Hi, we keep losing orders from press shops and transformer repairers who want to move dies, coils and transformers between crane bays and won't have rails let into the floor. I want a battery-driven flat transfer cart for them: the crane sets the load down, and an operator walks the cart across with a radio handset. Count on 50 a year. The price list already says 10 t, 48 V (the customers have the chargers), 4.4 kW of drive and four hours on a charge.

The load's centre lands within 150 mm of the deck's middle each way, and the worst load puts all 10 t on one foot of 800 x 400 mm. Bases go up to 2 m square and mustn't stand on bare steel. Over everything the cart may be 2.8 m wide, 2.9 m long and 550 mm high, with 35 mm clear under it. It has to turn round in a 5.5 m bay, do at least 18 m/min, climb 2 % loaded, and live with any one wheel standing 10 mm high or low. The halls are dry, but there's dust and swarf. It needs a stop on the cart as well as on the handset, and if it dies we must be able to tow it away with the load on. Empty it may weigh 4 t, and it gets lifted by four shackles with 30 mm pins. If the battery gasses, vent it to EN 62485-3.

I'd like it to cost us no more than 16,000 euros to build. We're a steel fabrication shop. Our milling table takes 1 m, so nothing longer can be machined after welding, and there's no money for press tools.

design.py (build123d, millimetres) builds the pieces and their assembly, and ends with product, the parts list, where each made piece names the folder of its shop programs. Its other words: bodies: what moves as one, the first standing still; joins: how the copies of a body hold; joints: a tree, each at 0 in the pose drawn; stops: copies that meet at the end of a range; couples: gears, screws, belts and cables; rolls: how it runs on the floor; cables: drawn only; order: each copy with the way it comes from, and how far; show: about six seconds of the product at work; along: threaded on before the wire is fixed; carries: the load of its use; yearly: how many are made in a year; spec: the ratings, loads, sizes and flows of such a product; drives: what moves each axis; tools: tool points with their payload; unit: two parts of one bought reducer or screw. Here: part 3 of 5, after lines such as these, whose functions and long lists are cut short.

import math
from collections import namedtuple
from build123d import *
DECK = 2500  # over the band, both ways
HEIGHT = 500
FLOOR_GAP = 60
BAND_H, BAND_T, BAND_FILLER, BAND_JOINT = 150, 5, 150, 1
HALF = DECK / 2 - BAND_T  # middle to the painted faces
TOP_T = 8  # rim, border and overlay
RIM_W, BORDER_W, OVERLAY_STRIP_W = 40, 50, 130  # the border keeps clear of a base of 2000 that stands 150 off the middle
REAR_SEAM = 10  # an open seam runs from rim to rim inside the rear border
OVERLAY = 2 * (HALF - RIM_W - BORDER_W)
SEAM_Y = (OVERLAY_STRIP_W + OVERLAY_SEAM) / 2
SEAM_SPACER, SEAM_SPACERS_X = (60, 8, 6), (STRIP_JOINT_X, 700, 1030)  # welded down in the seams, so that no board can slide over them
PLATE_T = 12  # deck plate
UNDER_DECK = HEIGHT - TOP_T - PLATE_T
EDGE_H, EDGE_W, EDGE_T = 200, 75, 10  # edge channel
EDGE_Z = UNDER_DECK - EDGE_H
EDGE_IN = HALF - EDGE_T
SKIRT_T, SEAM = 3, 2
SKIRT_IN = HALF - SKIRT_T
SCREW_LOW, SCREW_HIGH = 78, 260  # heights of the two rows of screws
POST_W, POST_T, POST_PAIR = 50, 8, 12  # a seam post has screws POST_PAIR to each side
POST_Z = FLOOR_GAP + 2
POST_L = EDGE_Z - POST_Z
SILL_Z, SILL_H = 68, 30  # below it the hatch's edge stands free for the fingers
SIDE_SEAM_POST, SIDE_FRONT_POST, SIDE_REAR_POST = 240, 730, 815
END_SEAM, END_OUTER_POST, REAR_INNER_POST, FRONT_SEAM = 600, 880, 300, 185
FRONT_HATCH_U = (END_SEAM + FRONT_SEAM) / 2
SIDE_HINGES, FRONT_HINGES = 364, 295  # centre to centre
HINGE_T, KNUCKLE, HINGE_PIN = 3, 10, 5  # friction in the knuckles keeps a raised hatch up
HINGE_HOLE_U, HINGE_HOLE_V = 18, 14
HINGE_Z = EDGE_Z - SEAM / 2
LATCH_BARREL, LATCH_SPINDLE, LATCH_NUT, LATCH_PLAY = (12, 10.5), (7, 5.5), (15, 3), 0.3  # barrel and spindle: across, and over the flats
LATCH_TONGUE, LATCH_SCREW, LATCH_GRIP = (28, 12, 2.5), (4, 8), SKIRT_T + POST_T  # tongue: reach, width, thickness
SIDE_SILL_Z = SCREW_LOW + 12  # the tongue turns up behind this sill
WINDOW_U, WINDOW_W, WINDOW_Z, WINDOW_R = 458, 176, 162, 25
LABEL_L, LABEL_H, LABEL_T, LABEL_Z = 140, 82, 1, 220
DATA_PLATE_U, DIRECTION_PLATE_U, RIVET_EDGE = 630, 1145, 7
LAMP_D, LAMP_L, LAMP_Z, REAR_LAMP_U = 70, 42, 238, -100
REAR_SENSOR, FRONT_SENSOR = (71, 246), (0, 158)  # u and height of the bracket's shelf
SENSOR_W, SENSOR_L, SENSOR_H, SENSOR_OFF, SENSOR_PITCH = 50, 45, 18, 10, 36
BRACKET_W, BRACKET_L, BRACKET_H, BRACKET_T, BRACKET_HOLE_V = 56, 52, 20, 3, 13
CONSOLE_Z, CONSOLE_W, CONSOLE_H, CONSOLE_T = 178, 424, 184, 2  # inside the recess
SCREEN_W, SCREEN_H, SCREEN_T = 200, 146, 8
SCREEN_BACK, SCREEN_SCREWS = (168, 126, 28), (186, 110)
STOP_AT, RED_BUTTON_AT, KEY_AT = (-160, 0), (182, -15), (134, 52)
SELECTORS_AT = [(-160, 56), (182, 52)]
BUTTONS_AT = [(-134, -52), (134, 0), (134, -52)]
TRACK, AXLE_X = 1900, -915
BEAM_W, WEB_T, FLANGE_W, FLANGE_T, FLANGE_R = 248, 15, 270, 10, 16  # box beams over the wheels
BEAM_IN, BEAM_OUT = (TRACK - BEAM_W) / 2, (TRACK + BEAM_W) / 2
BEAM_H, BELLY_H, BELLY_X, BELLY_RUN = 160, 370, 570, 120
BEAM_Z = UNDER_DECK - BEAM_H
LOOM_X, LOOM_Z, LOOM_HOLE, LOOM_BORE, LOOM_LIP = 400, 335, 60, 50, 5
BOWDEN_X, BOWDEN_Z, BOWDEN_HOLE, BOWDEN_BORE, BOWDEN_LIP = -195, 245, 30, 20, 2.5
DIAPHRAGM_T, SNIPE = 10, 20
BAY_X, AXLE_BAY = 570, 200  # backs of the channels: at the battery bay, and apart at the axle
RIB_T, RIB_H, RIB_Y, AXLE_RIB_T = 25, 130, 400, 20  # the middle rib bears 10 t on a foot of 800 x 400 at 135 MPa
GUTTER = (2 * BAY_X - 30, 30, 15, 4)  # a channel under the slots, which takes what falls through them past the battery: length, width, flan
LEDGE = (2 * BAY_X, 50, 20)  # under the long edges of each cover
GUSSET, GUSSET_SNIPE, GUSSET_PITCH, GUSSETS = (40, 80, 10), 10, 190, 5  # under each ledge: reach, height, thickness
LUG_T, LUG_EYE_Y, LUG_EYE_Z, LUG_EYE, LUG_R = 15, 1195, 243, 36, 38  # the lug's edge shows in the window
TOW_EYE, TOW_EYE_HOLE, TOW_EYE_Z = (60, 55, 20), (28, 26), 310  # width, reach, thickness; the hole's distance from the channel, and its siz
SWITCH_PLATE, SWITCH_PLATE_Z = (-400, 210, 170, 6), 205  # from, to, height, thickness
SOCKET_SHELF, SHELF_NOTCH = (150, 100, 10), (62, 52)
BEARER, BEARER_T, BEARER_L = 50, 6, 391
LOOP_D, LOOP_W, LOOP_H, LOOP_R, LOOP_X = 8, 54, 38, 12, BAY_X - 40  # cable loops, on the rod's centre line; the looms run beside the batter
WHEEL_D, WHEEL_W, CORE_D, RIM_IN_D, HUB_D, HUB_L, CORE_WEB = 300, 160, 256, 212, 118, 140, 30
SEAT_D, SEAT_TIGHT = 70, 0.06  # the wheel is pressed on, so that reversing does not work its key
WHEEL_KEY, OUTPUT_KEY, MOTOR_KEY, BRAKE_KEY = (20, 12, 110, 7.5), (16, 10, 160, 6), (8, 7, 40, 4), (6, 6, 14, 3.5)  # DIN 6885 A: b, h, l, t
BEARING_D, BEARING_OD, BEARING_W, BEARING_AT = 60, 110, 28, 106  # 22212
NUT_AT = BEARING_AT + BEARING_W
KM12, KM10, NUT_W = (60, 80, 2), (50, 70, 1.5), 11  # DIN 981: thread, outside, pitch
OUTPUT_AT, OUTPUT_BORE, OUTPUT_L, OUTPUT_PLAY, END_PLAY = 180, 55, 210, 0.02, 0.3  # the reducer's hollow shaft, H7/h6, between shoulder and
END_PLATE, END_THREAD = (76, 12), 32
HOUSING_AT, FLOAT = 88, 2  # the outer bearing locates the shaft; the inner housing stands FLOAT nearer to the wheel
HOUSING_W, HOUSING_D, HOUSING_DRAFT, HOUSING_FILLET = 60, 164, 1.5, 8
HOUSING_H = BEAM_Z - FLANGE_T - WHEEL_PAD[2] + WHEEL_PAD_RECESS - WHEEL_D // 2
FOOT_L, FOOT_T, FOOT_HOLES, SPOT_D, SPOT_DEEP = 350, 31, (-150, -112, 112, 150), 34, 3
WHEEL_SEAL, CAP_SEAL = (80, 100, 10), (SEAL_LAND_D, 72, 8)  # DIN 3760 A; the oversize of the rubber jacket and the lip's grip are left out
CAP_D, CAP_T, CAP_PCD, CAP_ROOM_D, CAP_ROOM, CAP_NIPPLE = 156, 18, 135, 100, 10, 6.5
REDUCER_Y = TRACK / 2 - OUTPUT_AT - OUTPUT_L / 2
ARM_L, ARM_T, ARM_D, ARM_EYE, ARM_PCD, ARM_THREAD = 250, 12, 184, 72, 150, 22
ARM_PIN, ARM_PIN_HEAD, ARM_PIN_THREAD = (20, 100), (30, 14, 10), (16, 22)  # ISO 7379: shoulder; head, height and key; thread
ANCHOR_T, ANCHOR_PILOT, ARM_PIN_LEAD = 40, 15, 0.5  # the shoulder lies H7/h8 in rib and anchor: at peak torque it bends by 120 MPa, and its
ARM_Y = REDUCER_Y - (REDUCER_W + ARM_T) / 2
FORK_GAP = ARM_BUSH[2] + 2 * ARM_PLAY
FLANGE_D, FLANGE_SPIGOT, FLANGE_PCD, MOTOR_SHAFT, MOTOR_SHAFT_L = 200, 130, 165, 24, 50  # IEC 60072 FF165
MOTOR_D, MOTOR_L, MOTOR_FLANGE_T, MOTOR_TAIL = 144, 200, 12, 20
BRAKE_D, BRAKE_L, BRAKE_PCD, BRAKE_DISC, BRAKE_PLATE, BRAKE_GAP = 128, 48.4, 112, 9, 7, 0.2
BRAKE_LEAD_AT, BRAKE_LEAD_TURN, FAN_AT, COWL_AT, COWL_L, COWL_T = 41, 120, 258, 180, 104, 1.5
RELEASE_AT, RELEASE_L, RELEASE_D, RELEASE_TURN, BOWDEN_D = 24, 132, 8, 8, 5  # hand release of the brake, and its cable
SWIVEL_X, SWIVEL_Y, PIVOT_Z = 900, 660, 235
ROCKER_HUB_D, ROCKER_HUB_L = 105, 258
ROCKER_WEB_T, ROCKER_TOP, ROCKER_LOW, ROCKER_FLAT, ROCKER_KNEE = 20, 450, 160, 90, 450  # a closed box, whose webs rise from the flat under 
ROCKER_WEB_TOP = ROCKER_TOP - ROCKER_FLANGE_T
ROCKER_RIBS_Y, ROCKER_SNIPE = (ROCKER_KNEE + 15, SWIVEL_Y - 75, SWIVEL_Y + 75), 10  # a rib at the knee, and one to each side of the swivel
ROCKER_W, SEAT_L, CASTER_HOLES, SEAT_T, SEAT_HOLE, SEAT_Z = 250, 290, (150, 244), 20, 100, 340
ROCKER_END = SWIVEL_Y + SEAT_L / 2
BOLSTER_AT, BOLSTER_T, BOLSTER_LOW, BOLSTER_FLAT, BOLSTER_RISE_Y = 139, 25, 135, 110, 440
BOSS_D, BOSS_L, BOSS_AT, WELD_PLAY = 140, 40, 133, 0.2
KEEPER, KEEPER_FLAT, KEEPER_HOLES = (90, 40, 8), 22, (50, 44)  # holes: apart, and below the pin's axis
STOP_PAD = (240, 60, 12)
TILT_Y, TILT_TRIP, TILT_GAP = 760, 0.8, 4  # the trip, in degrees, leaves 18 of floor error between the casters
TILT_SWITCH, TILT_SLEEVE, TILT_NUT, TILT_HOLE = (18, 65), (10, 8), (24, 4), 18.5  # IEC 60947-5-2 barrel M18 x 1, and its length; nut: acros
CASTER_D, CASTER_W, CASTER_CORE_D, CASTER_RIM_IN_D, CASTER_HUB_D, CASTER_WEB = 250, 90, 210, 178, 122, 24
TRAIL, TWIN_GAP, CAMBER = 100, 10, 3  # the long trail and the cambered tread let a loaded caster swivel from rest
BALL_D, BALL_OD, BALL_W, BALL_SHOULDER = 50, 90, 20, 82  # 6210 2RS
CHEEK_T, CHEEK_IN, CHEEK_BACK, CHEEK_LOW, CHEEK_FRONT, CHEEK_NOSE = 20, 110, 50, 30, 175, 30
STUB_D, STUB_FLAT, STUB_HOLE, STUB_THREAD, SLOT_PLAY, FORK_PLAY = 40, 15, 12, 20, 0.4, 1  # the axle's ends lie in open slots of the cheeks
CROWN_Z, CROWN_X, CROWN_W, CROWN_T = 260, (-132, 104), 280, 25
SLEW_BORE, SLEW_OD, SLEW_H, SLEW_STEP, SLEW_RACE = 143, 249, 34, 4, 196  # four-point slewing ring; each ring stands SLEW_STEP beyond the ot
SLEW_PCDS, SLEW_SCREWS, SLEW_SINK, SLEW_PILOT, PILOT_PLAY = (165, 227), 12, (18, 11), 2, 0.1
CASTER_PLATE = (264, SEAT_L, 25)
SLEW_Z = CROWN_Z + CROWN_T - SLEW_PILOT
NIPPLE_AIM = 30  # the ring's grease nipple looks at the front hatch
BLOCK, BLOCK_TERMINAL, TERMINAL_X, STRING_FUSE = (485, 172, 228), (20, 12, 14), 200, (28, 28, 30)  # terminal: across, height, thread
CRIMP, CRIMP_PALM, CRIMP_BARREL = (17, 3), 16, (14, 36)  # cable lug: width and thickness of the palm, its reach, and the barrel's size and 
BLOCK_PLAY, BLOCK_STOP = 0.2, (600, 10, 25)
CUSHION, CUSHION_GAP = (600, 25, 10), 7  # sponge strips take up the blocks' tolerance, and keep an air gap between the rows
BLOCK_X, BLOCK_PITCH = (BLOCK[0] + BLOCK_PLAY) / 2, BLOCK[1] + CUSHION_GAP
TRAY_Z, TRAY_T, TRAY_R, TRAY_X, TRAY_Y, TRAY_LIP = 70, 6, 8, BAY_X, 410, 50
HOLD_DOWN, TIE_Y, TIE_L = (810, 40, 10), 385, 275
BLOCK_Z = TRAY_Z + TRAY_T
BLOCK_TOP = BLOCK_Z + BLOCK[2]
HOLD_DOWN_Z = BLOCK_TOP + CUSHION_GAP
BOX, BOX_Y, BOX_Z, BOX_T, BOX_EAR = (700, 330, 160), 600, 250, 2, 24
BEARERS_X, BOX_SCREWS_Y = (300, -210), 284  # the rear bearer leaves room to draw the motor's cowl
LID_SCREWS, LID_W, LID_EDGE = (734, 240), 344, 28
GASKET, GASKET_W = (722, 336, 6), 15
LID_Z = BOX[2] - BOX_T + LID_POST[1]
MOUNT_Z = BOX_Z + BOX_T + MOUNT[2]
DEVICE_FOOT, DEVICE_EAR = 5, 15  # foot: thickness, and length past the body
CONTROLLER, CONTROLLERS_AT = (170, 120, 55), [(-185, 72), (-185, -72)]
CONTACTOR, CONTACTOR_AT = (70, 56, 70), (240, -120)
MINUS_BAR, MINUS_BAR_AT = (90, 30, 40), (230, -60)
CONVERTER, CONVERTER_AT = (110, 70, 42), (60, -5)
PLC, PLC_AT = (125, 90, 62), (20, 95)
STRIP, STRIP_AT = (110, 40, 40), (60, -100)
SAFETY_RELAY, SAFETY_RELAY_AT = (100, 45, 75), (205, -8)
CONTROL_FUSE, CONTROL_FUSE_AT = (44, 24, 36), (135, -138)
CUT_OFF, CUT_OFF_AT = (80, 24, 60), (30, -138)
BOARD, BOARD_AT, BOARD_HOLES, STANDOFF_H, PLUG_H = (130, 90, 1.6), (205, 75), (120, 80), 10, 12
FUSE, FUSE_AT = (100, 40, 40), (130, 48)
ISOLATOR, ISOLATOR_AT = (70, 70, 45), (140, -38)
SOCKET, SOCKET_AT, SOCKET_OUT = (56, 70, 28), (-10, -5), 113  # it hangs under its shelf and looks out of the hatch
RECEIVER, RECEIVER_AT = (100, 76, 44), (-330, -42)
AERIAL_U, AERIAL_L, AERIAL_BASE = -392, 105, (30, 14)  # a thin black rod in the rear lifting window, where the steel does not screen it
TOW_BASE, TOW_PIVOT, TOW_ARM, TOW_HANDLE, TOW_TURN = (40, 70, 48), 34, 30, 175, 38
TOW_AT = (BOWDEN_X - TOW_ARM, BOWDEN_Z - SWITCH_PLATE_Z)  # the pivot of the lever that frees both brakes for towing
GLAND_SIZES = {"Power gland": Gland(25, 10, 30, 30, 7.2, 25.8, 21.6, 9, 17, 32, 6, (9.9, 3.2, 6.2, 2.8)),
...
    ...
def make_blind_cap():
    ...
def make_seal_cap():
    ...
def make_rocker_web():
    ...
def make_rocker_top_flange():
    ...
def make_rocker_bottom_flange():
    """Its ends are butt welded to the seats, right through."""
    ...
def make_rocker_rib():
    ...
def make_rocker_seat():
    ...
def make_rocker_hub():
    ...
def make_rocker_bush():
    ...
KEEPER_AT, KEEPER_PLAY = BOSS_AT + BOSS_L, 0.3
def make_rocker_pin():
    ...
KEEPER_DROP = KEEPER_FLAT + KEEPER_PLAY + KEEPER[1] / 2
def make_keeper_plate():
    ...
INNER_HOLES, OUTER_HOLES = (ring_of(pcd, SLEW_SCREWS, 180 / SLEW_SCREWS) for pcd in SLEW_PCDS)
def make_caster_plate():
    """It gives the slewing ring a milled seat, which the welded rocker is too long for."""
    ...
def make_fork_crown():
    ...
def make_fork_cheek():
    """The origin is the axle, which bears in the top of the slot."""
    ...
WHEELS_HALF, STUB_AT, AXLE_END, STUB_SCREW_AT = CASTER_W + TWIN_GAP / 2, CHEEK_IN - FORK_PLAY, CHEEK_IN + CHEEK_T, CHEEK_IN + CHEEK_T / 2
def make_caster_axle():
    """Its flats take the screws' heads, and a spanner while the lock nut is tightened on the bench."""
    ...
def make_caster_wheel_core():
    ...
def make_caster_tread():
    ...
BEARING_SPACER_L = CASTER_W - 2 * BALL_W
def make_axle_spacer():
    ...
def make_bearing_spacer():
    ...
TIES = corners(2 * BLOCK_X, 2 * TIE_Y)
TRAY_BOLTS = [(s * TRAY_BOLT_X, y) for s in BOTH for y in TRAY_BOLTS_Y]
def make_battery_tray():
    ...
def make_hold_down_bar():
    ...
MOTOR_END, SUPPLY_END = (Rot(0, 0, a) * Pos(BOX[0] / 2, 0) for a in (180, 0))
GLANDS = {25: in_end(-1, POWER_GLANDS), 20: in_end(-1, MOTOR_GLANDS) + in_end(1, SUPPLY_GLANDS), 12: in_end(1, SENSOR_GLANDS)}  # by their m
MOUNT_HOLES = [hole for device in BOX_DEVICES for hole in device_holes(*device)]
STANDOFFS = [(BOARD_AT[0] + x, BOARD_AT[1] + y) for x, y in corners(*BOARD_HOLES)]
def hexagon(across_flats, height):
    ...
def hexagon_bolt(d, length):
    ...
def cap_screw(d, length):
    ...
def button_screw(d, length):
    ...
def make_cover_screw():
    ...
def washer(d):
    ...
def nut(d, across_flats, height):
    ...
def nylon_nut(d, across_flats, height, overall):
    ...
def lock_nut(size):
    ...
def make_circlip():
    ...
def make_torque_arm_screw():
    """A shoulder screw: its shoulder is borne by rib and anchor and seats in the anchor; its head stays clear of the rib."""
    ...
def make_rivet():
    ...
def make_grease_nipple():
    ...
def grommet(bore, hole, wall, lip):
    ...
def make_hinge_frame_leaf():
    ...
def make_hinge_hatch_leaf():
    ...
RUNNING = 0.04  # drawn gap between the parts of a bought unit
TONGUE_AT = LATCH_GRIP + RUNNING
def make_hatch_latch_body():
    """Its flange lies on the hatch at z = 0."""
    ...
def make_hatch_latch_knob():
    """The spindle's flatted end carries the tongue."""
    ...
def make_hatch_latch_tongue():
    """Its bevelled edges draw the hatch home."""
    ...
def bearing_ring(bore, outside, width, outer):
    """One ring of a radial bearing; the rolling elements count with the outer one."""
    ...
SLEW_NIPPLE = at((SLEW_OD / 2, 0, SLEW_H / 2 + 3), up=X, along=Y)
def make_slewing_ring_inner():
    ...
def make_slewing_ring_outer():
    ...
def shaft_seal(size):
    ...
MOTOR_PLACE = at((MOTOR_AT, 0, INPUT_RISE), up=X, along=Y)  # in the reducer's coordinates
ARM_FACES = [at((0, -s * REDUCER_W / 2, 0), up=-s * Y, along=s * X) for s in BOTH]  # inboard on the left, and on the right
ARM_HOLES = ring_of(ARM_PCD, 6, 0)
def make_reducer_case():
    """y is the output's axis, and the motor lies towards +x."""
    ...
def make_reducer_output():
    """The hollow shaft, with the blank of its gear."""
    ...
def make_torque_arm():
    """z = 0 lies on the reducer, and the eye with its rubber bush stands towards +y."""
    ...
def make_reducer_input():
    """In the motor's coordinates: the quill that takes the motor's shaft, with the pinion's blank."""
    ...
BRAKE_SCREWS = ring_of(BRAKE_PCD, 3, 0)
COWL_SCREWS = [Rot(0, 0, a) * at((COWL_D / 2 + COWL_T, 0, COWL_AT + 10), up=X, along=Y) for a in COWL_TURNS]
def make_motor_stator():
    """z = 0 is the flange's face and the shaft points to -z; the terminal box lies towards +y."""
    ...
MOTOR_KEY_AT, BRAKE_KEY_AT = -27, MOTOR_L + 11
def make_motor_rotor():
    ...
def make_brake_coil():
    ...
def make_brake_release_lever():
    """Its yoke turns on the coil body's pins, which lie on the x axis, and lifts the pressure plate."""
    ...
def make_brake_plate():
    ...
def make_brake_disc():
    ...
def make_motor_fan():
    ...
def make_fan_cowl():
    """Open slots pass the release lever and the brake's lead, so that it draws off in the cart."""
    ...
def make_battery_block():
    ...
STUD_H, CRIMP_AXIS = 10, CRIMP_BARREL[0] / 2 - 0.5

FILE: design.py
def device(size, studs=()):
    """A housing on a foot with screw holes, with terminal studs on its top."""
    with BuildPart(mode=Mode.PRIVATE) as part:
        add(plate(size[0] + 2 * DEVICE_EAR, size[1], DEVICE_FOOT, sized(device_holes(size), CLEAR[5]), radius=4))
        add(plate(*size, radius=4))
        for stud in studs:
            with Locations((*stud, size[2])):
                add(hexagon(13, STUD_H))
    return part.part


CONTROLLER_STUDS = [(65, -30), (65, 0)]  # plus, minus
TWO_STUDS = [(-20, 0), (20, 0)]
BAR_STUDS = [(-30, 0), (0, 0), (30, 0)]
FUSE_STUDS = [(-32, 0), (32, 0)]
CONTROL_FUSE_STUDS = [(-12, 0), (12, 0)]


def make_motor_controller():
    with BuildPart() as part:
        add(device(CONTROLLER, CONTROLLER_STUDS))
        with Locations((-20, 0, CONTROLLER[2])):
            with GridLocations(0, 14, 1, 8):
                Box(110, 3, 8, align=ON_FLOOR)
    return part.part


def make_terminal_strip():
    with BuildPart() as part:
        add(device(STRIP))
        with Locations((0, 0, STRIP[2])):
            with GridLocations(6, STRIP[1] / 2, 16, 2):
                Hole(2, 3)
    return part.part


def make_isolator():
    with BuildPart() as part:
        add(device(ISOLATOR))
        with Locations((0, 0, ISOLATOR[2])):
            Cylinder(26, 8, align=ON_FLOOR)
            add(plate(14, 58, 26, radius=5))
    return part.part


def make_charging_socket():
    with BuildPart() as part:
        add(device(SOCKET))
        with Locations(*[(s * 13, -SOCKET[1] / 2, SOCKET[2] / 2 + 2) for s in BOTH]):
            Box(20, 60, 16, mode=Mode.SUBTRACT)
    return part.part


def make_radio_receiver():
    return device(RECEIVER)


def make_aerial():
    with BuildPart() as part:
        Cylinder(AERIAL_BASE[0] / 2, AERIAL_BASE[1], align=ON_FLOOR)
        Cylinder(3, AERIAL_L, align=ON_FLOOR)
    return part.part


TOW_CHEEK, TOW_PIN, TOW_BAR, TOW_WIRES = 6, 10, (20, 14), (5, -5)


def make_tow_lever_base():
    """The origin lies under the pivot. Ratchet and switch are inside the cheeks, and the sheaths seat in the foot."""
    width, length, height = TOW_BASE
    with BuildPart() as part:
        with Locations((TOW_ARM / 2, 0)):
            add(plate(length, width + 2 * DEVICE_EAR, DEVICE_FOOT, radius=4))
            add(plate(length, width, height, radius=4))
        with Locations((0, 0, DEVICE_FOOT)):
            Box(2 * length, width - 2 * TOW_CHEEK, height, align=ON_FLOOR, mode=Mode.SUBTRACT)
        with Locations((TOW_ARM / 2 + length / 2 - 4, 0)):
            Box(8, width - 2 * TOW_CHEEK, TOW_PIVOT - TOW_BAR[1] / 2, align=ON_FLOOR)  # the handle's rest
        with Locations(at((0, 0, TOW_PIVOT), up=Y)):
            Cylinder(TOW_PIN / 2, width)
        with Locations(*TOW_HOLES, *[(TOW_ARM, v) for v in TOW_WIRES]):
            Cylinder(CLEAR[5] / 2, DEVICE_FOOT, align=ON_FLOOR, mode=Mode.SUBTRACT)
    return part.part


def make_tow_lever_handle():
    """The origin is the pivot."""
    with BuildPart() as part:
        Box(TOW_HANDLE - 10, *TOW_BAR, align=(Align.MIN, Align.CENTER, Align.CENTER))
        with Locations(at((TOW_HANDLE, 0, 0), up=X, along=Y)):
            Cylinder(13, 100, align=HANGING)
        with Locations(at((0, 0, 0), up=Y)):
            Cylinder(12, TOW_BASE[0] - 2 * (TOW_CHEEK + RUNNING))
            Hole(TOW_PIN / 2 + RUNNING)
    return part.part


def make_touch_screen():
    with BuildPart() as part:
        add(plate(SCREEN_W, SCREEN_H, SCREEN_T, radius=4))
        with Locations((0, 0, -SCREEN_BACK[2])):
            add(plate(*SCREEN_BACK, radius=3))
        with Locations((0, 6, SCREEN_T)):
            Box(154, 92, 1.5, align=HANGING, mode=Mode.SUBTRACT)
        with Locations(*corners(*SCREEN_SCREWS)):
            Cylinder(4 / 2, 6, align=ON_FLOOR, mode=Mode.SUBTRACT)
    return part.part


BARREL_D, BARREL_L, COLLAR, CONTACTS_L = 22, 13, 29.5, 45


def operator(head, radii):
    """A 22 mm panel device with its contacts, from the outline of what stands in front of the panel."""
    body = [(0, -CONTACTS_L), (BARREL_D / 2 - 1, -CONTACTS_L), (BARREL_D / 2 - 1, -BARREL_L), (BARREL_D / 2, -BARREL_L), (BARREL_D / 2, 0)]
    return turned([*body, *head, (0, head[-1][1])], {len(body) + corner: radius for corner, radius in radii.items()})


def make_emergency_stop_button():
    return operator([(COLLAR / 2, 0), (COLLAR / 2, 11), (9, 11), (9, 20), (20, 20), (20, 39)], {4: 1.5, 5: 9})


def make_push_button():
    return operator([(COLLAR / 2, 0), (COLLAR / 2, 11), (12, 11), (12, 15)], {1: 1, 3: 2})


def turning_switch(blade):
    with BuildPart() as part:
        add(operator([(COLLAR / 2, 0), (COLLAR / 2, 11), (11, 11), (11, 14)], {1: 1}))
        with Locations((0, 0, 14)):
            add(plate(*blade, radius=0.9))
    return part.part


def make_selector_switch():
    return turning_switch((7, 26, 13))


def make_key_switch():
    return turning_switch((2, 20, 24))


LAMP_STEM = 24


def make_alarm_lamp():
    r = LAMP_D / 2
    return turned([(0, -LAMP_STEM), (BARREL_D / 2, -LAMP_STEM), (BARREL_D / 2, 0), (r, 0), (r, 14), (r - 3, 14), (r - 4, LAMP_L), (12, LAMP_L), (12, LAMP_L - 2), (0, LAMP_L - 2)], {6: 7})


def make_obstacle_sensor():
    """It hangs under y = 0 and looks along +z."""
    with BuildPart() as part:
        with BuildSketch(Plane.XZ):
            RectangleRounded(SENSOR_W, SENSOR_L, 3)
        extrude(amount=SENSOR_H)
        with Locations(*[(s * 11, -SENSOR_H / 2, SENSOR_L / 2) for s in BOTH]):
            Hole(6, 1.5)  # lenses
        with Locations(*[at((s * SENSOR_PITCH / 2, 0, 0), up=Y) for s in BOTH]):
            Hole(4 / 2, 7)
    return part.part


def make_tilt_switch():
    """It senses at z = 0, and its lead leaves along +z."""
    with BuildPart() as part:
        Cylinder(TILT_SWITCH[0] / 2, TILT_SWITCH[1], align=ON_FLOOR)
        chamfer(part.edges().filter_by(GeomType.CIRCLE), 0.5)
        Cylinder(TILT_SLEEVE[0] / 2, TILT_SWITCH[1] + TILT_SLEEVE[1], align=ON_FLOOR)
    return part.part


# ---------------------------------------------------------------- Where the copies stand. Left (+y) comes before right.

HATCH_SIDE, FRONT, CONSOLE_SIDE, REAR = FACES = [Rot(0, 0, 90 * k) * at((0, -HALF, 0), up=-Y) for k in range(4)]  # x is u, y the height, z outwards
OVER, BACKWARDS = Rot(0, 180, 0), Rot(180, 0, 0)
DRIVES = [at((AXLE_X, s * TRACK / 2, WHEEL_D / 2), up=s * Y, along=-s * X) for s in BOTH]
HOUSINGS = [drive * place for drive in DRIVES for place in (Pos(0, 0, HOUSING_AT), OVER * Pos(0, 0, HOUSING_AT - FLOAT))]  # outer, inner
CAPS = [housing * Pos(0, 0, HOUSING_W) * Rot(0, 0, turn) for housing, turn in zip(HOUSINGS, (0, 180, 180, 0))]  # every nipple looks to the rear
SHAFT_ENDS = [drive * turn for drive in DRIVES for turn in (Pos(), OVER)]
REDUCERS = [Pos(AXLE_X, s * REDUCER_Y, WHEEL_D / 2) for s in BOTH]
ARMS = [reducer * face for reducer, face in zip(REDUCERS, ARM_FACES)]
MOTORS = [reducer * MOTOR_PLACE for reducer in REDUCERS]
BRAKES = [motor * Pos(0, 0, MOTOR_L) for motor in MOTORS]
RELEASES = [brake * Pos(0, 0, RELEASE_AT) for brake in BRAKES]
PIVOT = [at((SWIVEL_X, 0, PIVOT_Z), up=s * X, along=s * Y) for s in BOTH]  # towards the front, and the rear
SWIVELS = [Pos(SWIVEL_X, s * SWIVEL_Y, 0) for s in BOTH]
RINGS = [swivel * Pos(0, 0, SLEW_Z) * Rot(0, 0, -s * NIPPLE_AIM) for s, swivel in zip(BOTH, SWIVELS)]
AXLES = [swivel * at((-TRAIL, 0, CASTER_D / 2), up=-Y) for swivel in SWIVELS]
TWINS = [axle * Pos(0, 0, s * (CASTER_W + TWIN_GAP) / 2) for axle in AXLES for s in BOTH]
HATCHES = [(HATCH_SIDE, 0, SIDE_HINGES), *((FRONT, s * FRONT_HATCH_U, FRONT_HINGES) for s in BOTH)]
HINGES = [face * Pos(u + s * pitch / 2, HINGE_Z) for face, u, pitch in HATCHES for s in BOTH]
SHELVES = [(REAR, REAR_SENSOR), (FRONT, FRONT_SENSOR)]
LATCH = HATCH_SIDE * Pos(0, SCREW_LOW)
LAMPS = [REAR * Pos(REAR_LAMP_U, LAMP_Z), FRONT * Pos(0, LAMP_Z)]
CONSOLE = CONSOLE_SIDE * Pos(0, CONSOLE_Z)
DESK = CONSOLE * PANEL

SWITCHES = HATCH_SIDE * Pos(0, SWITCH_PLATE_Z, BEAM_OUT + SWITCH_PLATE[3] - HALF)
TOW, ON_SHELF = SWITCHES * Pos(*TOW_AT), SWITCHES * at((*SOCKET_AT, SOCKET_OUT), up=-Y, along=-X)
IN_BOX, ON_MOUNT = Pos(0, BOX_Y, BOX_Z), Pos(0, BOX_Y, MOUNT_Z)
WEB_FACES = [BEAM_IN + WEB_T, BEAM_OUT, -BEAM_IN, WEB_T - BEAM_OUT]
RIB_YS, BLOCK_YS = (RIB_Y, 0, -RIB_Y), [(k - 1.5) * BLOCK_PITCH for k in range(4)]
LEDGE_ROOTS = [(s * y, s * way) for s in BOTH for y, way in ((RIB_T / 2, 1), (BEAM_IN, -1))]  # the face that carries each ledge, and the way in y that it stands out
SEAM_SPACERS = [(end * x, s * SEAM_Y) for s in BOTH for end in BOTH for x in SEAM_SPACERS_X]
TOP_Z, BAND_Z, POST_MIDDLE, BEHIND_SKIRT = HEIGHT - TOP_T, HEIGHT - BAND_H / 2, POST_Z + POST_L / 2, -SKIRT_T - POST_T
LOOM_LANE = EDGE_IN - (EDGE_W - EDGE_T) / 2  # middle of the edge channel's hollow

SKIRT_POSTS = [(HATCH_SIDE, SIDE_FRONT_POST), (HATCH_SIDE, -SIDE_REAR_POST), (CONSOLE_SIDE, -SIDE_FRONT_POST), (CONSOLE_SIDE, SIDE_REAR_POST),
               *((face, s * u) for face, u in ((FRONT, END_OUTER_POST), (REAR, END_OUTER_POST), (REAR, REAR_INNER_POST)) for s in BOTH)]
SEAM_POSTS = [*((face, s * u) for face, u in ((HATCH_SIDE, SIDE_SEAM_POST), (CONSOLE_SIDE, SIDE_SEAM_POST), (FRONT, END_SEAM), (FRONT, FRONT_SEAM), (REAR, END_SEAM)) for s in BOTH), (REAR, 0)]
RIB_LOOPS = [*((s * LOOP_X, y) for y in RIB_YS for s in BOTH), (BLOCK_X - TERMINAL_X, -RIB_Y)]
EDGE_LOOPS = [(CONSOLE_SIDE, -700), (CONSOLE_SIDE, 700), (FRONT, 450), (FRONT, -450), (REAR, -450)]
SKIRTS = {  # span, screws, and each copy's face and hand
    "Hatch side front skirt": ((HATCH_EDGE, HALF), SIDE_SCREWS[SIDE_FRONT_POST], [(HATCH_SIDE, 1)]),
    "Hatch side rear skirt": ((HATCH_EDGE, HALF), SIDE_SCREWS[SIDE_REAR_POST], [(HATCH_SIDE, -1)]),
    "Console side front skirt": ((CONSOLE_EDGE, HALF), SIDE_SCREWS[SIDE_FRONT_POST], [(CONSOLE_SIDE, -1)]),
    "Console side rear skirt": ((CONSOLE_EDGE, HALF), SIDE_SCREWS[SIDE_REAR_POST], [(CONSOLE_SIDE, 1)]),
    "Outer end skirt": (OUTER_SPAN, OUTER_SCREWS, [(face, s) for face in (FRONT, REAR) for s in BOTH]),
    "Rear lamp skirt": (INNER_SPAN, INNER_SCREWS, [(REAR, -1)]),
    "Rear sensor skirt": (INNER_SPAN, INNER_SCREWS, [(REAR, 1)]),
    "Front middle skirt": (MIDDLE_SPAN, MIDDLE_SCREWS, [(FRONT, 1)]),
}


def hung(face, u, hand=1):
    return face * Pos(u, FLOOR_GAP, -SKIRT_T) if hand > 0 else face * Pos(-u, FLOOR_GAP, 0) * OVER


def spread(places, points, z=0):
    return [place * Pos(x, y, z) for place in places for x, y in points]


def raised(places, z):
    return spread(places, [(0, 0)], z)


def outrigged(xs, thickness):
    return [at((x - s * thickness / 2, s * BEAM_OUT, UNDER_DECK), up=s * X, along=s * Y) for s in BOTH for x in xs]


def across_axle(side, y):
    return at((AXLE_X, side * y, BEAM_Z + BEAM_H / 2), up=side * Y, along=-side * X)


def bulkheads(xs):
    return [at((x - DIAPHRAGM_T / 2, s * TRACK / 2, UNDER_DECK), up=X, along=Y) for s in BOTH for x in xs]


FOOT_BOLTS = [housing * at((x, HOUSING_H - FOOT_CLAMP, HOUSING_W / 2), up=-Y) for housing in HOUSINGS for x in FOOT_HOLES]
END_PLATES = [drive * OVER * Pos(0, 0, SHAFT_END) for drive in DRIVES]
TILT_SEATS = spread(PIVOT[:1], TILT_HOLES, BOLSTER_AT + BOLSTER_T)
TWIN_BEARINGS = [twin * Pos(0, 0, z) for twin in TWINS for z in (CASTER_W / 2 - BALL_W, -CASTER_W / 2)]
COVERS = [Rot(0, 0, a) * Pos(0, COVER_MIDDLE, UNDER_DECK) for a in (0, 180)]
BLOCK_SIDES = [Rot(0, 0, 90 * k) * at((0, (BLOCK_YS[-1] + BLOCK[1] / 2, 2 * BLOCK_X)[k % 2] + CUSHION_GAP, BLOCK_Z + BLOCK_STOP[2] / 2), up=-Y) for k in range(4)]  # inner faces of the stops
BETWEEN_ROWS = [at((0, k * BLOCK_PITCH + CUSHION[2] / 2, BLOCK_Z + CUSHION[1] / 2), up=-Y) for k in (-1, 0, 1)]
HOLD_DOWNS = [Pos(s * BLOCK_X, 0, HOLD_DOWN_Z) * Rot(0, 0, 90) for s in BOTH]
INNER_POLE, OUTER_POLE, POLE_Z = BLOCK_X - TERMINAL_X, BLOCK_X + TERMINAL_X, BLOCK_TOP + BLOCK_TERMINAL[1]
LINKED = {INNER_POLE: (0, 1, -1, -1), OUTER_POLE: (1, -1, 1, -1)}  # row by row, the way in y that each pole's link leaves
POLES = [Pos(s * x, y, POLE_Z) * Rot(0, 0, 90 * LINKED[x][row]) for row, y in enumerate(BLOCK_YS) for x in LINKED for s in BOTH]
PLUS_POLES, MINUS_POLES = POLES[:2], POLES[-4:-2]
LINK_POLES = [*POLES[2:-4], *POLES[-2:]]
SECOND_LUGS = [pole * Pos(0, 0, CRIMP[1]) * Rot(0, 0, 180) for pole in MINUS_POLES]
POLE_WASHERS = raised([*LINK_POLES, *SECOND_LUGS], CRIMP[1])
HATCH_SCREWS = spread(HINGES, hinge_holes([0], -HINGE_HOLE_V))
BRACKET_SCREWS = [face * Pos(u, z) for face, shelf in SHELVES for u, z in bracket_screws(shelf)]


def behind(places, wall):
    return [place * Pos(0, 0, -wall) * BACKWARDS for place in places]


PLACES = {
    "Deck plate": [Rot(0, 0, a) * Pos(0, 0, UNDER_DECK) for a in (0, 180)],
    "Beam web": [at((0, y, UNDER_DECK), up=-Y) for y in WEB_FACES],
    "Beam flange": [Pos(0, s * TRACK / 2, UNDER_DECK) for s in BOTH],
    "Belly diaphragm": bulkheads((WINDOW_U, -WINDOW_U)),
    "End diaphragm": bulkheads((SWIVEL_X, AXLE_X)),
    "Lifting lug": outrigged((WINDOW_U, -WINDOW_U), LUG_T),
    "Outrigger": outrigged((SWIVEL_X, AXLE_X), DIAPHRAGM_T),
    "Bay channel": [at((s * BAY_X, 0, BEAM_Z + BEAM_H / 2), up=s * X, along=s * Y) for s in BOTH],
    "Axle channel": [at((AXLE_X + s * AXLE_BAY / 2, 0, BEAM_Z + BEAM_H / 2), up=s * X, along=s * Y) for s in BOTH],
    "Bay rib": [at((0, y + RIB_T / 2, UNDER_DECK - RIB_H / 2), up=-Y) for y in RIB_YS],
    "Axle rib": [across_axle(1, ARM_Y - FORK_GAP / 2 - AXLE_RIB_T), across_axle(1, -AXLE_RIB_T / 2), across_axle(-1, ARM_Y - FORK_GAP / 2 - AXLE_RIB_T)],
    "Torque anchor": [across_axle(s, ARM_Y + FORK_GAP / 2) for s in BOTH],
    "Cover ledge": [Pos(0, y + way * LEDGE[1] / 2, UNDER_DECK - LEDGE[2]) for y, way in LEDGE_ROOTS],
    "Ledge gusset": [at((x - way * GUSSET[2] / 2, y, UNDER_DECK - LEDGE[2]), up=way * X, along=way * Y) for y, way in LEDGE_ROOTS for x in row_of(GUSSET_PITCH, GUSSETS)],
    "Drip gutter": [Pos(0, y + way * (GUSSET[0] + GUTTER[1] / 2), UNDER_DECK - LEDGE[2] - GUTTER[2]) for y, way in LEDGE_ROOTS[::2]],
    "Bolster": raised(PIVOT, BOLSTER_AT),
    "Pivot boss": raised(PIVOT, BOSS_AT),
    "Rocker stop": [Pos(SWIVEL_X, s * (ROCKER_END - STOP_PAD[1] / 3), UNDER_DECK - STOP_PAD[2]) for s in BOTH],
    "Wheel pad": [housing * at((0, BEAM_Z - FLANGE_T - WHEEL_D / 2, HOUSING_W / 2), up=-Y) for housing in HOUSINGS],
    "Side hatch channel": [HATCH_SIDE * Pos(0, EDGE_Z + EDGE_H / 2) * OVER],
    "Front channel": [FRONT * Pos(0, EDGE_Z + EDGE_H / 2) * OVER],
    "Edge channel": [face * Pos(0, EDGE_Z + EDGE_H / 2) * OVER for face in (CONSOLE_SIDE, REAR)],
    "Corner post": [Rot(0, 0, 90 * k) * at((SKIRT_IN, -SKIRT_IN, POST_MIDDLE), up=-X, along=Z) for k in range(4)],
    "Skirt post": [face * Pos(u, POST_MIDDLE, BEHIND_SKIRT) * Rot(0, 0, 90) for face, u in SKIRT_POSTS],
    "Seam post": [face * Pos(u, POST_MIDDLE, BEHIND_SKIRT) * Rot(0, 0, 90) for face, u in SEAM_POSTS],
    "Side sill": [HATCH_SIDE * Pos(0, SIDE_SILL_Z + SILL_H / 2, BEHIND_SKIRT)],
    "Front sill": [face * Pos(u, SILL_Z + SILL_H / 2, BEHIND_SKIRT) for face, u, _ in HATCHES[1:]],
    "Switch plate": raised([SWITCHES], -SWITCH_PLATE[3]),
    "Socket shelf": [SWITCHES * at((*SOCKET_AT, SOCKET_SHELF[0] / 2), up=Y, along=Z)],
    "Box bearer": [at((x - BEARER / 2, BEAM_IN - BEARER_L / 2, BOX_Z), up=-Z, along=Y) for x in BEARERS_X],
    "Cable loop": [*(at((x, y, UNDER_DECK - RIB_H), up=-Z) for x, y in RIB_LOOPS),
                   *(face * at((u, EDGE_Z + EDGE_T, LOOM_LANE - HALF), up=Y, along=Z) for face, u in EDGE_LOOPS)],
    "Deck rim": [Rot(0, 0, 90 * k) * Pos(0, RIM_W / 2 - HALF, TOP_Z) for k in range(4)],
    "End border": [Rot(0, 0, 90) * Pos(BORDER_W / 2, (OVERLAY + BORDER_W + REAR_SEAM) / 2, TOP_Z)],
    "Border filler": [Rot(0, 0, 90) * Pos(-(OVERLAY + BORDER_W + SEAM) / 2, (OVERLAY + BORDER_W + REAR_SEAM) / 2, TOP_Z)],
    "Front border": [Rot(0, 0, -90) * Pos(s * (HALF - RIM_W - FRONT_BORDER_L / 2), (OVERLAY + BORDER_W) / 2, TOP_Z) for s in (-1, 1)],
    "Front border filler": [Rot(0, 0, -90) * Pos(0, (OVERLAY + BORDER_W) / 2, TOP_Z)],
    "Side border": [Pos(0, s * (OVERLAY + BORDER_W) / 2, TOP_Z) for s in BOTH],
    "Band": spread(FACES, [(HALF - BAND_L / 2, BAND_Z)]),
    "Band filler": spread(FACES, [((BAND_FILLER - BAND_JOINT - DECK) / 2, BAND_Z)]),
    "Towing eye": [face * at((0, TOW_EYE_Z, 0), up=Y, along=-X) for face in (FRONT, REAR)],
    "Service cover": COVERS,
    "Cover screw": spread(COVERS, COVER_HOLES, PLATE_T),
    "Seam spacer": [Pos(x, y, TOP_Z) for x, y in SEAM_SPACERS],
    "Overlay sheet": [Rot(0, 0, a) * Pos(0, OVERLAY_Y, TOP_Z) for a in (0, 180)],
    "Overlay strip": [Pos((OVERLAY_STRIP_L - OVERLAY_L) / 2, 0, TOP_Z)],
    "Overlay strip end": [Pos((OVERLAY_L - STRIP_END_L) / 2, 0, TOP_Z)],

    **{name: [hung(face, sum(span) / 2, hand) for face, hand in copies] for name, (span, _, copies) in SKIRTS.items()},
    "Skirt screw": [face * Pos(hand * u, z) for _, screws, copies in SKIRTS.values() for face, hand in copies for u, z in screws],
    "Side hatch": [hung(HATCH_SIDE, 0)],
    "Front hatch": [hung(face, u) for face, u, _ in HATCHES[1:]],
    "Hatch screw": [face * Pos(u, SCREW_LOW) for face, u, _ in HATCHES[1:]],
    "Hatch latch body": [LATCH],
    "Hatch latch knob": [LATCH],
    "Hatch latch nut": behind([LATCH], SKIRT_T),
    "Hatch latch tongue": [LATCH],
    "Hatch latch screw": behind([LATCH], TONGUE_AT + LATCH_TONGUE[2]),
    "Hinge frame leaf": HINGES,
    "Hinge hatch leaf": HINGES,
    "Hinge frame screw": spread(HINGES, hinge_holes([0], HINGE_HOLE_V), HINGE_T),
    "Hinge hatch screw": raised(HATCH_SCREWS, HINGE_T),
    "Hinge nut": behind(HATCH_SCREWS, SKIRT_T),
    "Data plate": [HATCH_SIDE * Pos(DATA_PLATE_U, LABEL_Z)],
    "Rivet": spread([HATCH_SIDE], RIVETS, LABEL_T),
    "Direction plate": [HATCH_SIDE * Pos(DIRECTION_PLATE_U, LABEL_Z), CONSOLE_SIDE * Pos(-DIRECTION_PLATE_U, LABEL_Z)],
    "Alarm lamp": LAMPS,
    "Lamp nut": behind(LAMPS, SKIRT_T),
    "Sensor bracket": [face * Pos(*shelf) for face, shelf in SHELVES],
    "Obstacle sensor": [face * Pos(*shelf, SENSOR_AT) for face, shelf in SHELVES],
    "Sensor screw": [face * Pos(*shelf) * at((s * SENSOR_PITCH / 2, BRACKET_T, SENSOR_AT), up=Y) for face, shelf in SHELVES for s in BOTH],
    "Bracket screw": raised(BRACKET_SCREWS, BRACKET_T),
    "Bracket nut": behind(BRACKET_SCREWS, SKIRT_T),
    "Lead grommet": [face * Pos(*sensor_lead(shelf)) for face, shelf in SHELVES],

    "Console tub": [CONSOLE],
    "Console cheek": [CONSOLE * at((x, 0, 0), up=-X, along=Z) for x in (CONSOLE_W / 2 + CONSOLE_T, -CONSOLE_W / 2)],
    "Console bezel": [CONSOLE],
    "Bezel screw": [CONSOLE_SIDE * Pos(s * u, z, CONSOLE_T) for s in BOTH for u, z in BEZEL_SCREWS],
    "Touch screen": [DESK],
    "Screen screw": [place * BACKWARDS for place in spread([DESK], corners(*SCREEN_SCREWS), -CONSOLE_T)],
    "Emergency stop button": spread([DESK], [STOP_AT]),
    "Halt button": spread([DESK], [RED_BUTTON_AT]),
    "Key switch": spread([DESK], [KEY_AT]),
    "Selector switch": spread([DESK], SELECTORS_AT),
    "Push button": spread([DESK], BUTTONS_AT),
    "Button nut": [place * BACKWARDS for place in spread([DESK], PANEL_DEVICES, -CONSOLE_T)],

    "Wheel shaft": DRIVES,
    "Wheel key": [drive * key_seat(WHEEL_KEY, SEAT_D, 0) for drive in DRIVES],
    "Drive wheel core": DRIVES,
    "Drive tread": DRIVES,
    "Wheel spacer": raised(DRIVES, HUB_L / 2),
    "Bearing housing": HOUSINGS,
    "Wheel seal": HOUSINGS,
    "Wheel bearing inner ring": raised(SHAFT_ENDS, BEARING_AT),
    "Wheel bearing outer ring": raised(SHAFT_ENDS, BEARING_AT),
    "Shaft lock nut": raised(SHAFT_ENDS[::2], NUT_AT),
    "Circlip": raised(SHAFT_ENDS[1::2], NUT_AT),
    "Blind cap": CAPS[::2],
    "Seal cap": CAPS[1::2],
    "Cap seal": [cap * Pos(0, 0, CAP_T) * BACKWARDS for cap in CAPS[1::2]],
    "Cap bolt": spread(CAPS, ring_of(CAP_PCD, 4), CAP_T),
    "Cap nipple": [cap * at((CAP_D / 2, 0, CAP_NIPPLE), up=X, along=Y) for cap in CAPS],
    "Foot washer": FOOT_BOLTS,
    "Foot bolt": raised(FOOT_BOLTS, WASHER[16][2]),
    "Shaft key": [drive * key_seat(OUTPUT_KEY, OUTPUT_BORE, -OUTPUT_MIDDLE) for drive in DRIVES],
    "Reducer case": REDUCERS,
    "Reducer output": raised(DRIVES, -OUTPUT_MIDDLE),
    "Reducer input": MOTORS,
    "Shaft end plate": END_PLATES,
    "Shaft end bolt": raised(END_PLATES, END_PLATE[1]),
    "Torque arm": ARMS,
    "Torque arm bolt": spread(ARMS, ARM_HOLES, ARM_T),
    "Torque arm screw": spread(ARMS, [(0, ARM_L)], (ARM_T - FORK_GAP) / 2 - ANCHOR_PILOT + ARM_PIN[1]),
    "Motor stator": MOTORS,
    "Motor rotor": MOTORS,
    "Motor key": [motor * key_seat(MOTOR_KEY, MOTOR_SHAFT, MOTOR_KEY_AT) for motor in MOTORS],
    "Motor screw": spread(MOTORS, ring_of(FLANGE_PCD, 4), MOTOR_FLANGE_T),
    "Brake key": [motor * key_seat(BRAKE_KEY, MOTOR_TAIL, BRAKE_KEY_AT) for motor in MOTORS],
    "Brake disc": BRAKES,
    "Brake pressure plate": BRAKES,
    "Brake coil body": BRAKES,
    "Brake release lever": RELEASES,
    "Brake screw": spread(BRAKES, BRAKE_SCREWS, BRAKE_L),
    "Motor fan": raised(MOTORS, FAN_AT),
    "Fan cowl": MOTORS,
    "Cowl screw": [motor * place for motor in MOTORS for place in COWL_SCREWS],

    "Rocker web": raised(PIVOT, ROCKER_W / 2 - ROCKER_WEB_T),
    "Rocker rib": [at((SWIVEL_X, s * y + DIAPHRAGM_T / 2, ROCKER_WEB_TOP), up=-Y) for s in BOTH for y in ROCKER_RIBS_Y],
    "Rocker top flange": [Pos(SWIVEL_X, 0, ROCKER_WEB_TOP)],
    "Rocker bottom flange": [at((SWIVEL_X, 0, PIVOT_Z), along=Y)],
    "Rocker seat": raised(SWIVELS, SEAT_Z),
    "Rocker hub": PIVOT[:1],
    "Rocker bush": raised(PIVOT, ROCKER_HUB_L / 2),
    "Rocker nipple": [PIVOT[0] * at((0, -ROCKER_HUB_D / 2, 0), up=-Y)],
    "Rocker pin": PIVOT[:1],
    "Keeper plate": spread(PIVOT, [(0, -KEEPER_DROP)], KEEPER_AT),
    "Keeper bolt": spread(PIVOT, KEEPER_BOLTS, KEEPER_AT + KEEPER[2]),
    "Tilt switch": spread(PIVOT[:1], TILT_HOLES, ROCKER_W / 2 + TILT_GAP),
    "Tilt switch nut": [*behind(TILT_SEATS, BOLSTER_T), *TILT_SEATS],
    "Caster plate": raised(SWIVELS, SEAT_Z - CASTER_PLATE[2]),
    "Caster screw": [place * BACKWARDS for place in spread(SWIVELS, corners(*CASTER_HOLES), SEAT_Z - CASTER_PLATE[2])],
    "Slewing ring outer": RINGS,
    "Slewing ring inner": RINGS,
    "Swivel nipple": [ring * SLEW_NIPPLE for ring in RINGS],
    "Outer ring screw": [place * BACKWARDS for place in spread(RINGS, OUTER_HOLES, SLEW_STEP + SLEW_SINK[1])],
    "Inner ring screw": [place * BACKWARDS for place in spread(SWIVELS, INNER_HOLES, CROWN_Z + SLEW_SINK[1])],
    "Fork crown": raised(SWIVELS, CROWN_Z),
    "Fork cheek": [axle * Pos(0, 0, z) for axle in AXLES for z in (CHEEK_IN, -CHEEK_IN - CHEEK_T)],
    "Caster axle": AXLES,
    "Axle lock nut": raised(AXLES, WHEELS_HALF),
    "Axle screw": [axle * at((0, -STUB_FLAT, s * STUB_SCREW_AT), up=-Y) for axle in AXLES for s in BOTH],
    "Axle spacer": raised(AXLES, -TWIN_GAP / 2),
    "Bearing spacer": raised(TWINS, -BEARING_SPACER_L / 2),
    "Caster wheel core": TWINS,
    "Caster tread": TWINS,
    "Caster bearing inner ring": TWIN_BEARINGS,
    "Caster bearing outer ring": TWIN_BEARINGS,

    "Battery tray": [Pos(0, 0, TRAY_Z)],
    "Battery block": [Pos(s * BLOCK_X, y, BLOCK_Z) for s in BOTH for y in BLOCK_YS],
    "Hold-down bar": HOLD_DOWNS,
    "Battery stop": [side * Pos(0, -BLOCK_STOP[2] / 2, -BLOCK_STOP[1] / 2) * Rot(-90, 0, 0) for side in BLOCK_SIDES],
    "Battery cushion": [*BLOCK_SIDES, *behind(HOLD_DOWNS, 0), *BETWEEN_ROWS],
    "String fuse": PLUS_POLES,
    "Cable lug": [*LINK_POLES, *MINUS_POLES, *SECOND_LUGS],
    "Terminal washer": POLE_WASHERS,
    "Terminal bolt": raised(POLE_WASHERS[:-2], WASHER[8][2]),
    "Minus bolt": raised(POLE_WASHERS[-2:], WASHER[8][2]),
    "Terminal cover": raised(POLES[2:], -BLOCK_TERMINAL[1]),
    "Tie rod": [Pos(x, y, FLOOR_GAP + TIE_L) for x, y in TIES],
    "Tie foot nut": [at((x, y, TRAY_Z), up=-Z) for x, y in TIES],
    "Tie nut": [Pos(x, y, HOLD_DOWN_Z + HOLD_DOWN[2]) for x, y in TIES],
    "Tray bolt": [at((x, y, BEAM_Z - TRAY_T), up=-Z) for x, y in TRAY_BOLTS],
    "Control box": [IN_BOX],
    "Box motor end": [IN_BOX * MOTOR_END],
    "Box supply end": [IN_BOX * SUPPLY_END],
    "Lid post": spread([IN_BOX], corners(*LID_SCREWS), BOX[2] - BOX_T),
    "Mounting plate": raised([IN_BOX], BOX_T),
    "Box screw": spread([ON_MOUNT], BOX_SCREWS),
    "Control box lid": raised([IN_BOX], LID_Z),
    "Lid gasket": raised([IN_BOX], LID_Z - GASKET[2]),
    "Lid screw": spread([IN_BOX], corners(*LID_SCREWS), LID_Z + BOX_T),
    **{f"{name} {part}": [IN_BOX * gland for gland in GLANDS[size.d]] for name, size in GLAND_SIZES.items() for part in GLAND_PARTS},
    "Terminal strip": spread([ON_MOUNT], [STRIP_AT]),
    "Motor controller": spread([ON_MOUNT], CONTROLLERS_AT),
    "Main contactor": spread([ON_MOUNT], [CONTACTOR_AT]),
    "Minus bar": spread([ON_MOUNT], [MINUS_BAR_AT]),
    "Converter": spread([ON_MOUNT], [CONVERTER_AT]),
    "PLC": spread([ON_MOUNT], [PLC_AT]),
    "Safety relay": spread([ON_MOUNT], [SAFETY_RELAY_AT]),
    "Control fuse": spread([ON_MOUNT], [CONTROL_FUSE_AT]),
    "Undervoltage relay": spread([ON_MOUNT], [CUT_OFF_AT]),
    "Device screw": spread([ON_MOUNT], MOUNT_HOLES, DEVICE_FOOT),
    "Standoff": spread([ON_MOUNT], STANDOFFS),
    "Interface board": spread([ON_MOUNT], [BOARD_AT], STANDOFF_H),
    "Board screw": spread([ON_MOUNT], STANDOFFS, STANDOFF_H + BOARD[2]),
    "Main fuse": spread([SWITCHES], [FUSE_AT]),
    "Isolator": spread([SWITCHES], [ISOLATOR_AT]),
    "Charging socket": [ON_SHELF],
    "Radio receiver": spread([SWITCHES], [RECEIVER_AT]),
    "Aerial": [HATCH_SIDE * at((AERIAL_U, EDGE_Z, LOOM_LANE - HALF), up=-Y)],
    "Tow lever base": [TOW],
    "Tow lever handle": raised([TOW], TOW_PIVOT),
    "Switchgear screw": [*spread([SWITCHES], SWITCH_HOLES, DEVICE_FOOT), *spread([ON_SHELF], device_holes(SOCKET), DEVICE_FOOT)],
    "Beam grommet": [at((LOOM_X, y, LOOM_Z), up=Y) for y in WEB_FACES],
    "Release grommet": [at((BOWDEN_X, y, BOWDEN_Z), up=Y) for y in WEB_FACES[2:]],
}


def copies(name, piece):
    return [place * piece for place in PLACES[name]]


if __name__ == "__main__":
    assembly = Compound(children=[
        *copies("Deck plate", make_deck_plate()),  # Deck plate
        *copies("Beam web", make_beam_web()),  # Beam web
        *copies("Beam flange", make_beam_flange()),  # Beam flange

        *copies("Belly diaphragm", make_belly_diaphragm()),  # Belly diaphragm
        *copies("End diaphragm", make_end_diaphragm()),  # End diaphragm
        *copies("Lifting lug", make_lifting_lug()),  # Lifting lug
        *copies("Outrigger", make_outrigger()),  # Outrigger
        *copies("Bay channel", make_bay_channel()),  # Bay channel
        *copies("Axle channel", make_axle_channel()),  # Axle channel
        *copies("Bay rib", make_bay_rib()),  # Bay rib
        *copies("Axle rib", make_axle_rib()),  # Axle rib
        *copies("Torque anchor", make_torque_anchor()),  # Torque anchor
        *copies("Cover ledge", make_cover_ledge()),  # Cover ledge
        *copies("Ledge gusset", make_ledge_gusset()),  # Ledge gusset
        *copies("Drip gutter", make_drip_gutter()),  # Drip gutter
        *copies("Bolster", make_bolster()),  # Bolster
        *copies("Pivot boss", make_pivot_boss()),  # Pivot boss
        *copies("Rocker stop", make_rocker_stop()),  # Rocker stop
        *copies("Wheel pad", make_wheel_pad()),  # Wheel pad
        *copies("Side hatch channel", make_side_hatch_channel()),  # Side hatch channel
        *copies("Front channel", make_front_channel()),  # Front channel
        *copies("Edge channel", make_edge_channel()),  # Edge channel
        *copies("Corner post", make_corner_post()),  # Corner post
        *copies("Skirt post", make_skirt_post()),  # Skirt post
        *copies("Seam post", make_seam_post()),  # Seam post
        *copies("Side sill", make_side_sill()),  # Side sill
        *copies("Front sill", make_front_sill()),  # Front sill
        *copies("Switch plate", make_switch_plate()),  # Switch plate
        *copies("Socket shelf", make_socket_shelf()),  # Socket shelf
        *copies("Box bearer", make_box_bearer()),  # Box bearer
        *copies("Cable loop", make_cable_loop()),  # Cable loop
        *copies("Deck rim", make_deck_rim()),  # Deck rim
        *copies("End border", make_end_border()),  # End border
        *copies("Border filler", make_border_filler()),  # Border filler
        *copies("Front border", make_front_border()),  # Front border
        *copies("Front border filler", make_front_border_filler()),  # Front border filler
        *copies("Side border", make_side_border()),  # Side border
        *copies("Band", make_band()),  # Band
        *copies("Band filler", make_band_filler()),  # Band filler
        *copies("Towing eye", make_towing_eye()),  # Towing eye
        *copies("Service cover", make_service_cover()),  # Service cover
        *copies("Cover screw", make_cover_screw()),  # Cover screw
        *copies("Seam spacer", make_seam_spacer()),  # Seam spacer
        *copies("Overlay sheet", make_overlay_sheet()),  # Overlay sheet
        *copies("Overlay strip", make_overlay_strip()),  # Overlay strip
        *copies("Overlay strip end", make_overlay_strip_end()),  # Overlay strip end
        *copies("Hatch side front skirt", make_hatch_side_front_skirt()),  # Hatch side front skirt
        *copies("Hatch side rear skirt", make_hatch_side_rear_skirt()),  # Hatch side rear skirt
        *copies("Console side front skirt", make_console_side_front_skirt()),  # Console side front skirt
        *copies("Console side rear skirt", make_console_side_rear_skirt()),  # Console side rear skirt
        *copies("Outer end skirt", make_outer_end_skirt()),  # Outer end skirt
        *copies("Rear lamp skirt", make_rear_lamp_skirt()),  # Rear lamp skirt
        *copies("Rear sensor skirt", make_rear_sensor_skirt()),  # Rear sensor skirt
        *copies("Front middle skirt", make_front_middle_skirt()),  # Front middle skirt
        *copies("Skirt screw", button_screw(6, 10)),  # Skirt screw
        *copies("Side hatch", make_side_hatch()),  # Side hatch
        *copies("Front hatch", make_front_hatch()),  # Front hatch
        *copies("Hatch screw", button_screw(6, 10)),  # Hatch screw
        *copies("Hatch latch body", make_hatch_latch_body()),  # Hatch latch body
        *copies("Hatch latch knob", make_hatch_latch_knob()),  # Hatch latch knob
        *copies("Hatch latch nut", nut(LATCH_BARREL[0], *LATCH_NUT)),  # Hatch latch nut
        *copies("Hatch latch tongue", make_hatch_latch_tongue()),  # Hatch latch tongue
        *copies("Hatch latch screw", button_screw(*LATCH_SCREW)),  # Hatch latch screw
        *copies("Hinge frame leaf", make_hinge_frame_leaf()),  # Hinge frame leaf
        *copies("Hinge hatch leaf", make_hinge_hatch_leaf()),  # Hinge hatch leaf
        *copies("Hinge frame screw", button_screw(4, 8)),  # Hinge frame screw
        *copies("Hinge hatch screw", button_screw(4, 12)),  # Hinge hatch screw
        *copies("Hinge nut", nylon_nut(4, 7, 3.2, 5)),  # Hinge nut
        *copies("Data plate", make_data_plate()),  # Data plate
        *copies("Rivet", make_rivet()),  # Rivet
        *copies("Direction plate", make_direction_plate()),  # Direction plate
        *copies("Alarm lamp", make_alarm_lamp()),  # Alarm lamp
        *copies("Lamp nut", nut(BARREL_D, 27, 5)),  # Lamp nut
        *copies("Sensor bracket", make_sensor_bracket()),  # Sensor bracket
        *copies("Obstacle sensor", make_obstacle_sensor()),  # Obstacle sensor
        *copies("Sensor screw", button_screw(4, 8)),  # Sensor screw
        *copies("Bracket screw", button_screw(4, 12)),  # Bracket screw
        *copies("Bracket nut", nylon_nut(4, 7, 3.2, 5)),  # Bracket nut
        *copies("Lead grommet", grommet(5, LEAD_HOLE, SKIRT_T, 1.8)),  # Lead grommet
        *copies("Console tub", make_console_tub()),  # Console tub
        *copies("Console cheek", make_console_cheek()),  # Console cheek
        *copies("Console bezel", make_console_bezel()),  # Console bezel
        *copies("Bezel screw", button_screw(6, 12)),  # Bezel screw
        *copies("Touch screen", make_touch_screen()),  # Touch screen
        *copies("Screen screw", button_screw(4, 6)),  # Screen screw
        *copies("Emergency stop button", make_emergency_stop_button()),  # Emergency stop button
        *copies("Halt button", make_push_button()),  # Halt button
        *copies("Key switch", make_key_switch()),  # Key switch
        *copies("Selector switch", make_selector_switch()),  # Selector switch
        *copies("Push button", make_push_button()),  # Push button
        *copies("Button nut", nut(BARREL_D, 27, 5)),  # Button nut
        *copies("Wheel shaft", make_wheel_shaft()),  # Wheel shaft
        *copies("Wheel key", parallel_key(WHEEL_KEY)),  # Wheel key
        *copies("Drive wheel core", make_drive_wheel_core()),  # Drive wheel core
        *copies("Drive tread", make_drive_tread()),  # Drive tread
        *copies("Wheel spacer", make_wheel_spacer()),  # Wheel spacer
        *copies("Bearing housing", make_bearing_housing()),  # Bearing housing
        *copies("Wheel seal", shaft_seal(WHEEL_SEAL)),  # Wheel seal
        *copies("Wheel bearing inner ring", bearing_ring(BEARING_D, BEARING_OD, BEARING_W, outer=False)),  # Wheel bearing inner ring
        *copies("Wheel bearing outer ring", bearing_ring(BEARING_D, BEARING_OD, BEARING_W, outer=True)),  # Wheel bearing outer ring
        *copies("Shaft lock nut", lock_nut(KM12)),  # Shaft lock nut
        *copies("Circlip", make_circlip()),  # Circlip
        *copies("Blind cap", make_blind_cap()),  # Blind cap
        *copies("Seal cap", make_seal_cap()),  # Seal cap
        *copies("Cap seal", shaft_seal(CAP_SEAL)),  # Cap seal
        *copies("Cap bolt", hexagon_bolt(8, 30)),  # Cap bolt
        *copies("Cap nipple", make_grease_nipple()),  # Cap nipple
        *copies("Foot washer", washer(16)),  # Foot washer
        *copies("Foot bolt", hexagon_bolt(16, 50)),  # Foot bolt
        *copies("Shaft key", parallel_key(OUTPUT_KEY)),  # Shaft key
        *copies("Reducer case", make_reducer_case()),  # Reducer case
        *copies("Reducer output", make_reducer_output()),  # Reducer output
        *copies("Reducer input", make_reducer_input()),  # Reducer input
        *copies("Shaft end plate", make_shaft_end_plate()),  # Shaft end plate
        *copies("Shaft end bolt", hexagon_bolt(16, 40)),  # Shaft end bolt
        *copies("Torque arm", make_torque_arm()),  # Torque arm
        *copies("Torque arm bolt", hexagon_bolt(12, 30)),  # Torque arm bolt
        *copies("Torque arm screw", make_torque_arm_screw()),  # Torque arm screw
        *copies("Motor stator", make_motor_stator()),  # Motor stator
        *copies("Motor rotor", make_motor_rotor()),  # Motor rotor
        *copies("Motor key", parallel_key(MOTOR_KEY)),  # Motor key
        *copies("Motor screw", cap_screw(10, 25)),  # Motor screw
        *copies("Brake key", parallel_key(BRAKE_KEY)),  # Brake key
        *copies("Brake disc", make_brake_disc()),  # Brake disc
        *copies("Brake pressure plate", make_brake_plate()),  # Brake pressure plate
        *copies("Brake coil body", make_brake_coil()),  # Brake coil body
        *copies("Brake release lever", make_brake_release_lever()),  # Brake release lever
        *copies("Brake screw", cap_screw(6, 60)),  # Brake screw
        *copies("Motor fan", make_motor_fan()),  # Motor fan
        *copies("Fan cowl", make_fan_cowl()),  # Fan cowl
        *copies("Cowl screw", button_screw(4, 8)),  # Cowl screw
        *copies("Rocker web", make_rocker_web()),  # Rocker web
        *copies("Rocker rib", make_rocker_rib()),  # Rocker rib
        *copies("Rocker top flange", make_rocker_top_flange()),  # Rocker top flange
        *copies("Rocker bottom flange", make_rocker_bottom_flange()),  # Rocker bottom flange
        *copies("Rocker seat", make_rocker_seat()),  # Rocker seat
        *copies("Rocker hub", make_rocker_hub()),  # Rocker hub
        *copies("Rocker bush", make_rocker_bush()),  # Rocker bush
        *copies("Rocker nipple", make_grease_nipple()),  # Rocker nipple
        *copies("Rocker pin", make_rocker_pin()),  # Rocker pin
        *copies("Keeper plate", make_keeper_plate()),  # Keeper plate
        *copies("Keeper bolt", hexagon_bolt(10, 20)),  # Keeper bolt
        *copies("Tilt switch", make_tilt_switch()),  # Tilt switch
        *copies("Tilt switch nut", nut(TILT_SWITCH[0], *TILT_NUT)),  # Tilt switch nut
        *copies("Caster plate", make_caster_plate()),  # Caster plate
        *copies("Caster screw", cap_screw(16, 45)),  # Caster screw
        *copies("Slewing ring outer", make_slewing_ring_outer()),  # Slewing ring outer
        *copies("Slewing ring inner", make_slewing_ring_inner()),  # Slewing ring inner
        *copies("Swivel nipple", make_grease_nipple()),  # Swivel nipple
        *copies("Outer ring screw", cap_screw(10, 35)),  # Outer ring screw
        *copies("Inner ring screw", cap_screw(10, 35)),  # Inner ring screw
        *copies("Fork crown", make_fork_crown()),  # Fork crown
        *copies("Fork cheek", make_fork_cheek()),  # Fork cheek
        *copies("Caster axle", make_caster_axle()),  # Caster axle
        *copies("Axle lock nut", lock_nut(KM10)),  # Axle lock nut
        *copies("Axle screw", cap_screw(10, 50)),  # Axle screw
        *copies("Axle spacer", make_axle_spacer()),  # Axle spacer
        *copies("Bearing spacer", make_bearing_spacer()),  # Bearing spacer
        *copies("Caster wheel core", make_caster_wheel_core()),  # Caster wheel core
        *copies("Caster tread", make_caster_tread()),  # Caster tread
        *copies("Caster bearing inner ring", bearing_ring(BALL_D, BALL_OD, BALL_W, outer=False)),  # Caster bearing inner ring
        *copies("Caster bearing outer ring", bearing_ring(BALL_D, BALL_OD, BALL_W, outer=True)),  # Caster bearing outer ring
        *copies("Battery tray", make_battery_tray()),  # Battery tray
        *copies("Battery block", make_battery_block()),  # Battery block
        *copies("Hold-down bar", make_hold_down_bar()),  # Hold-down bar
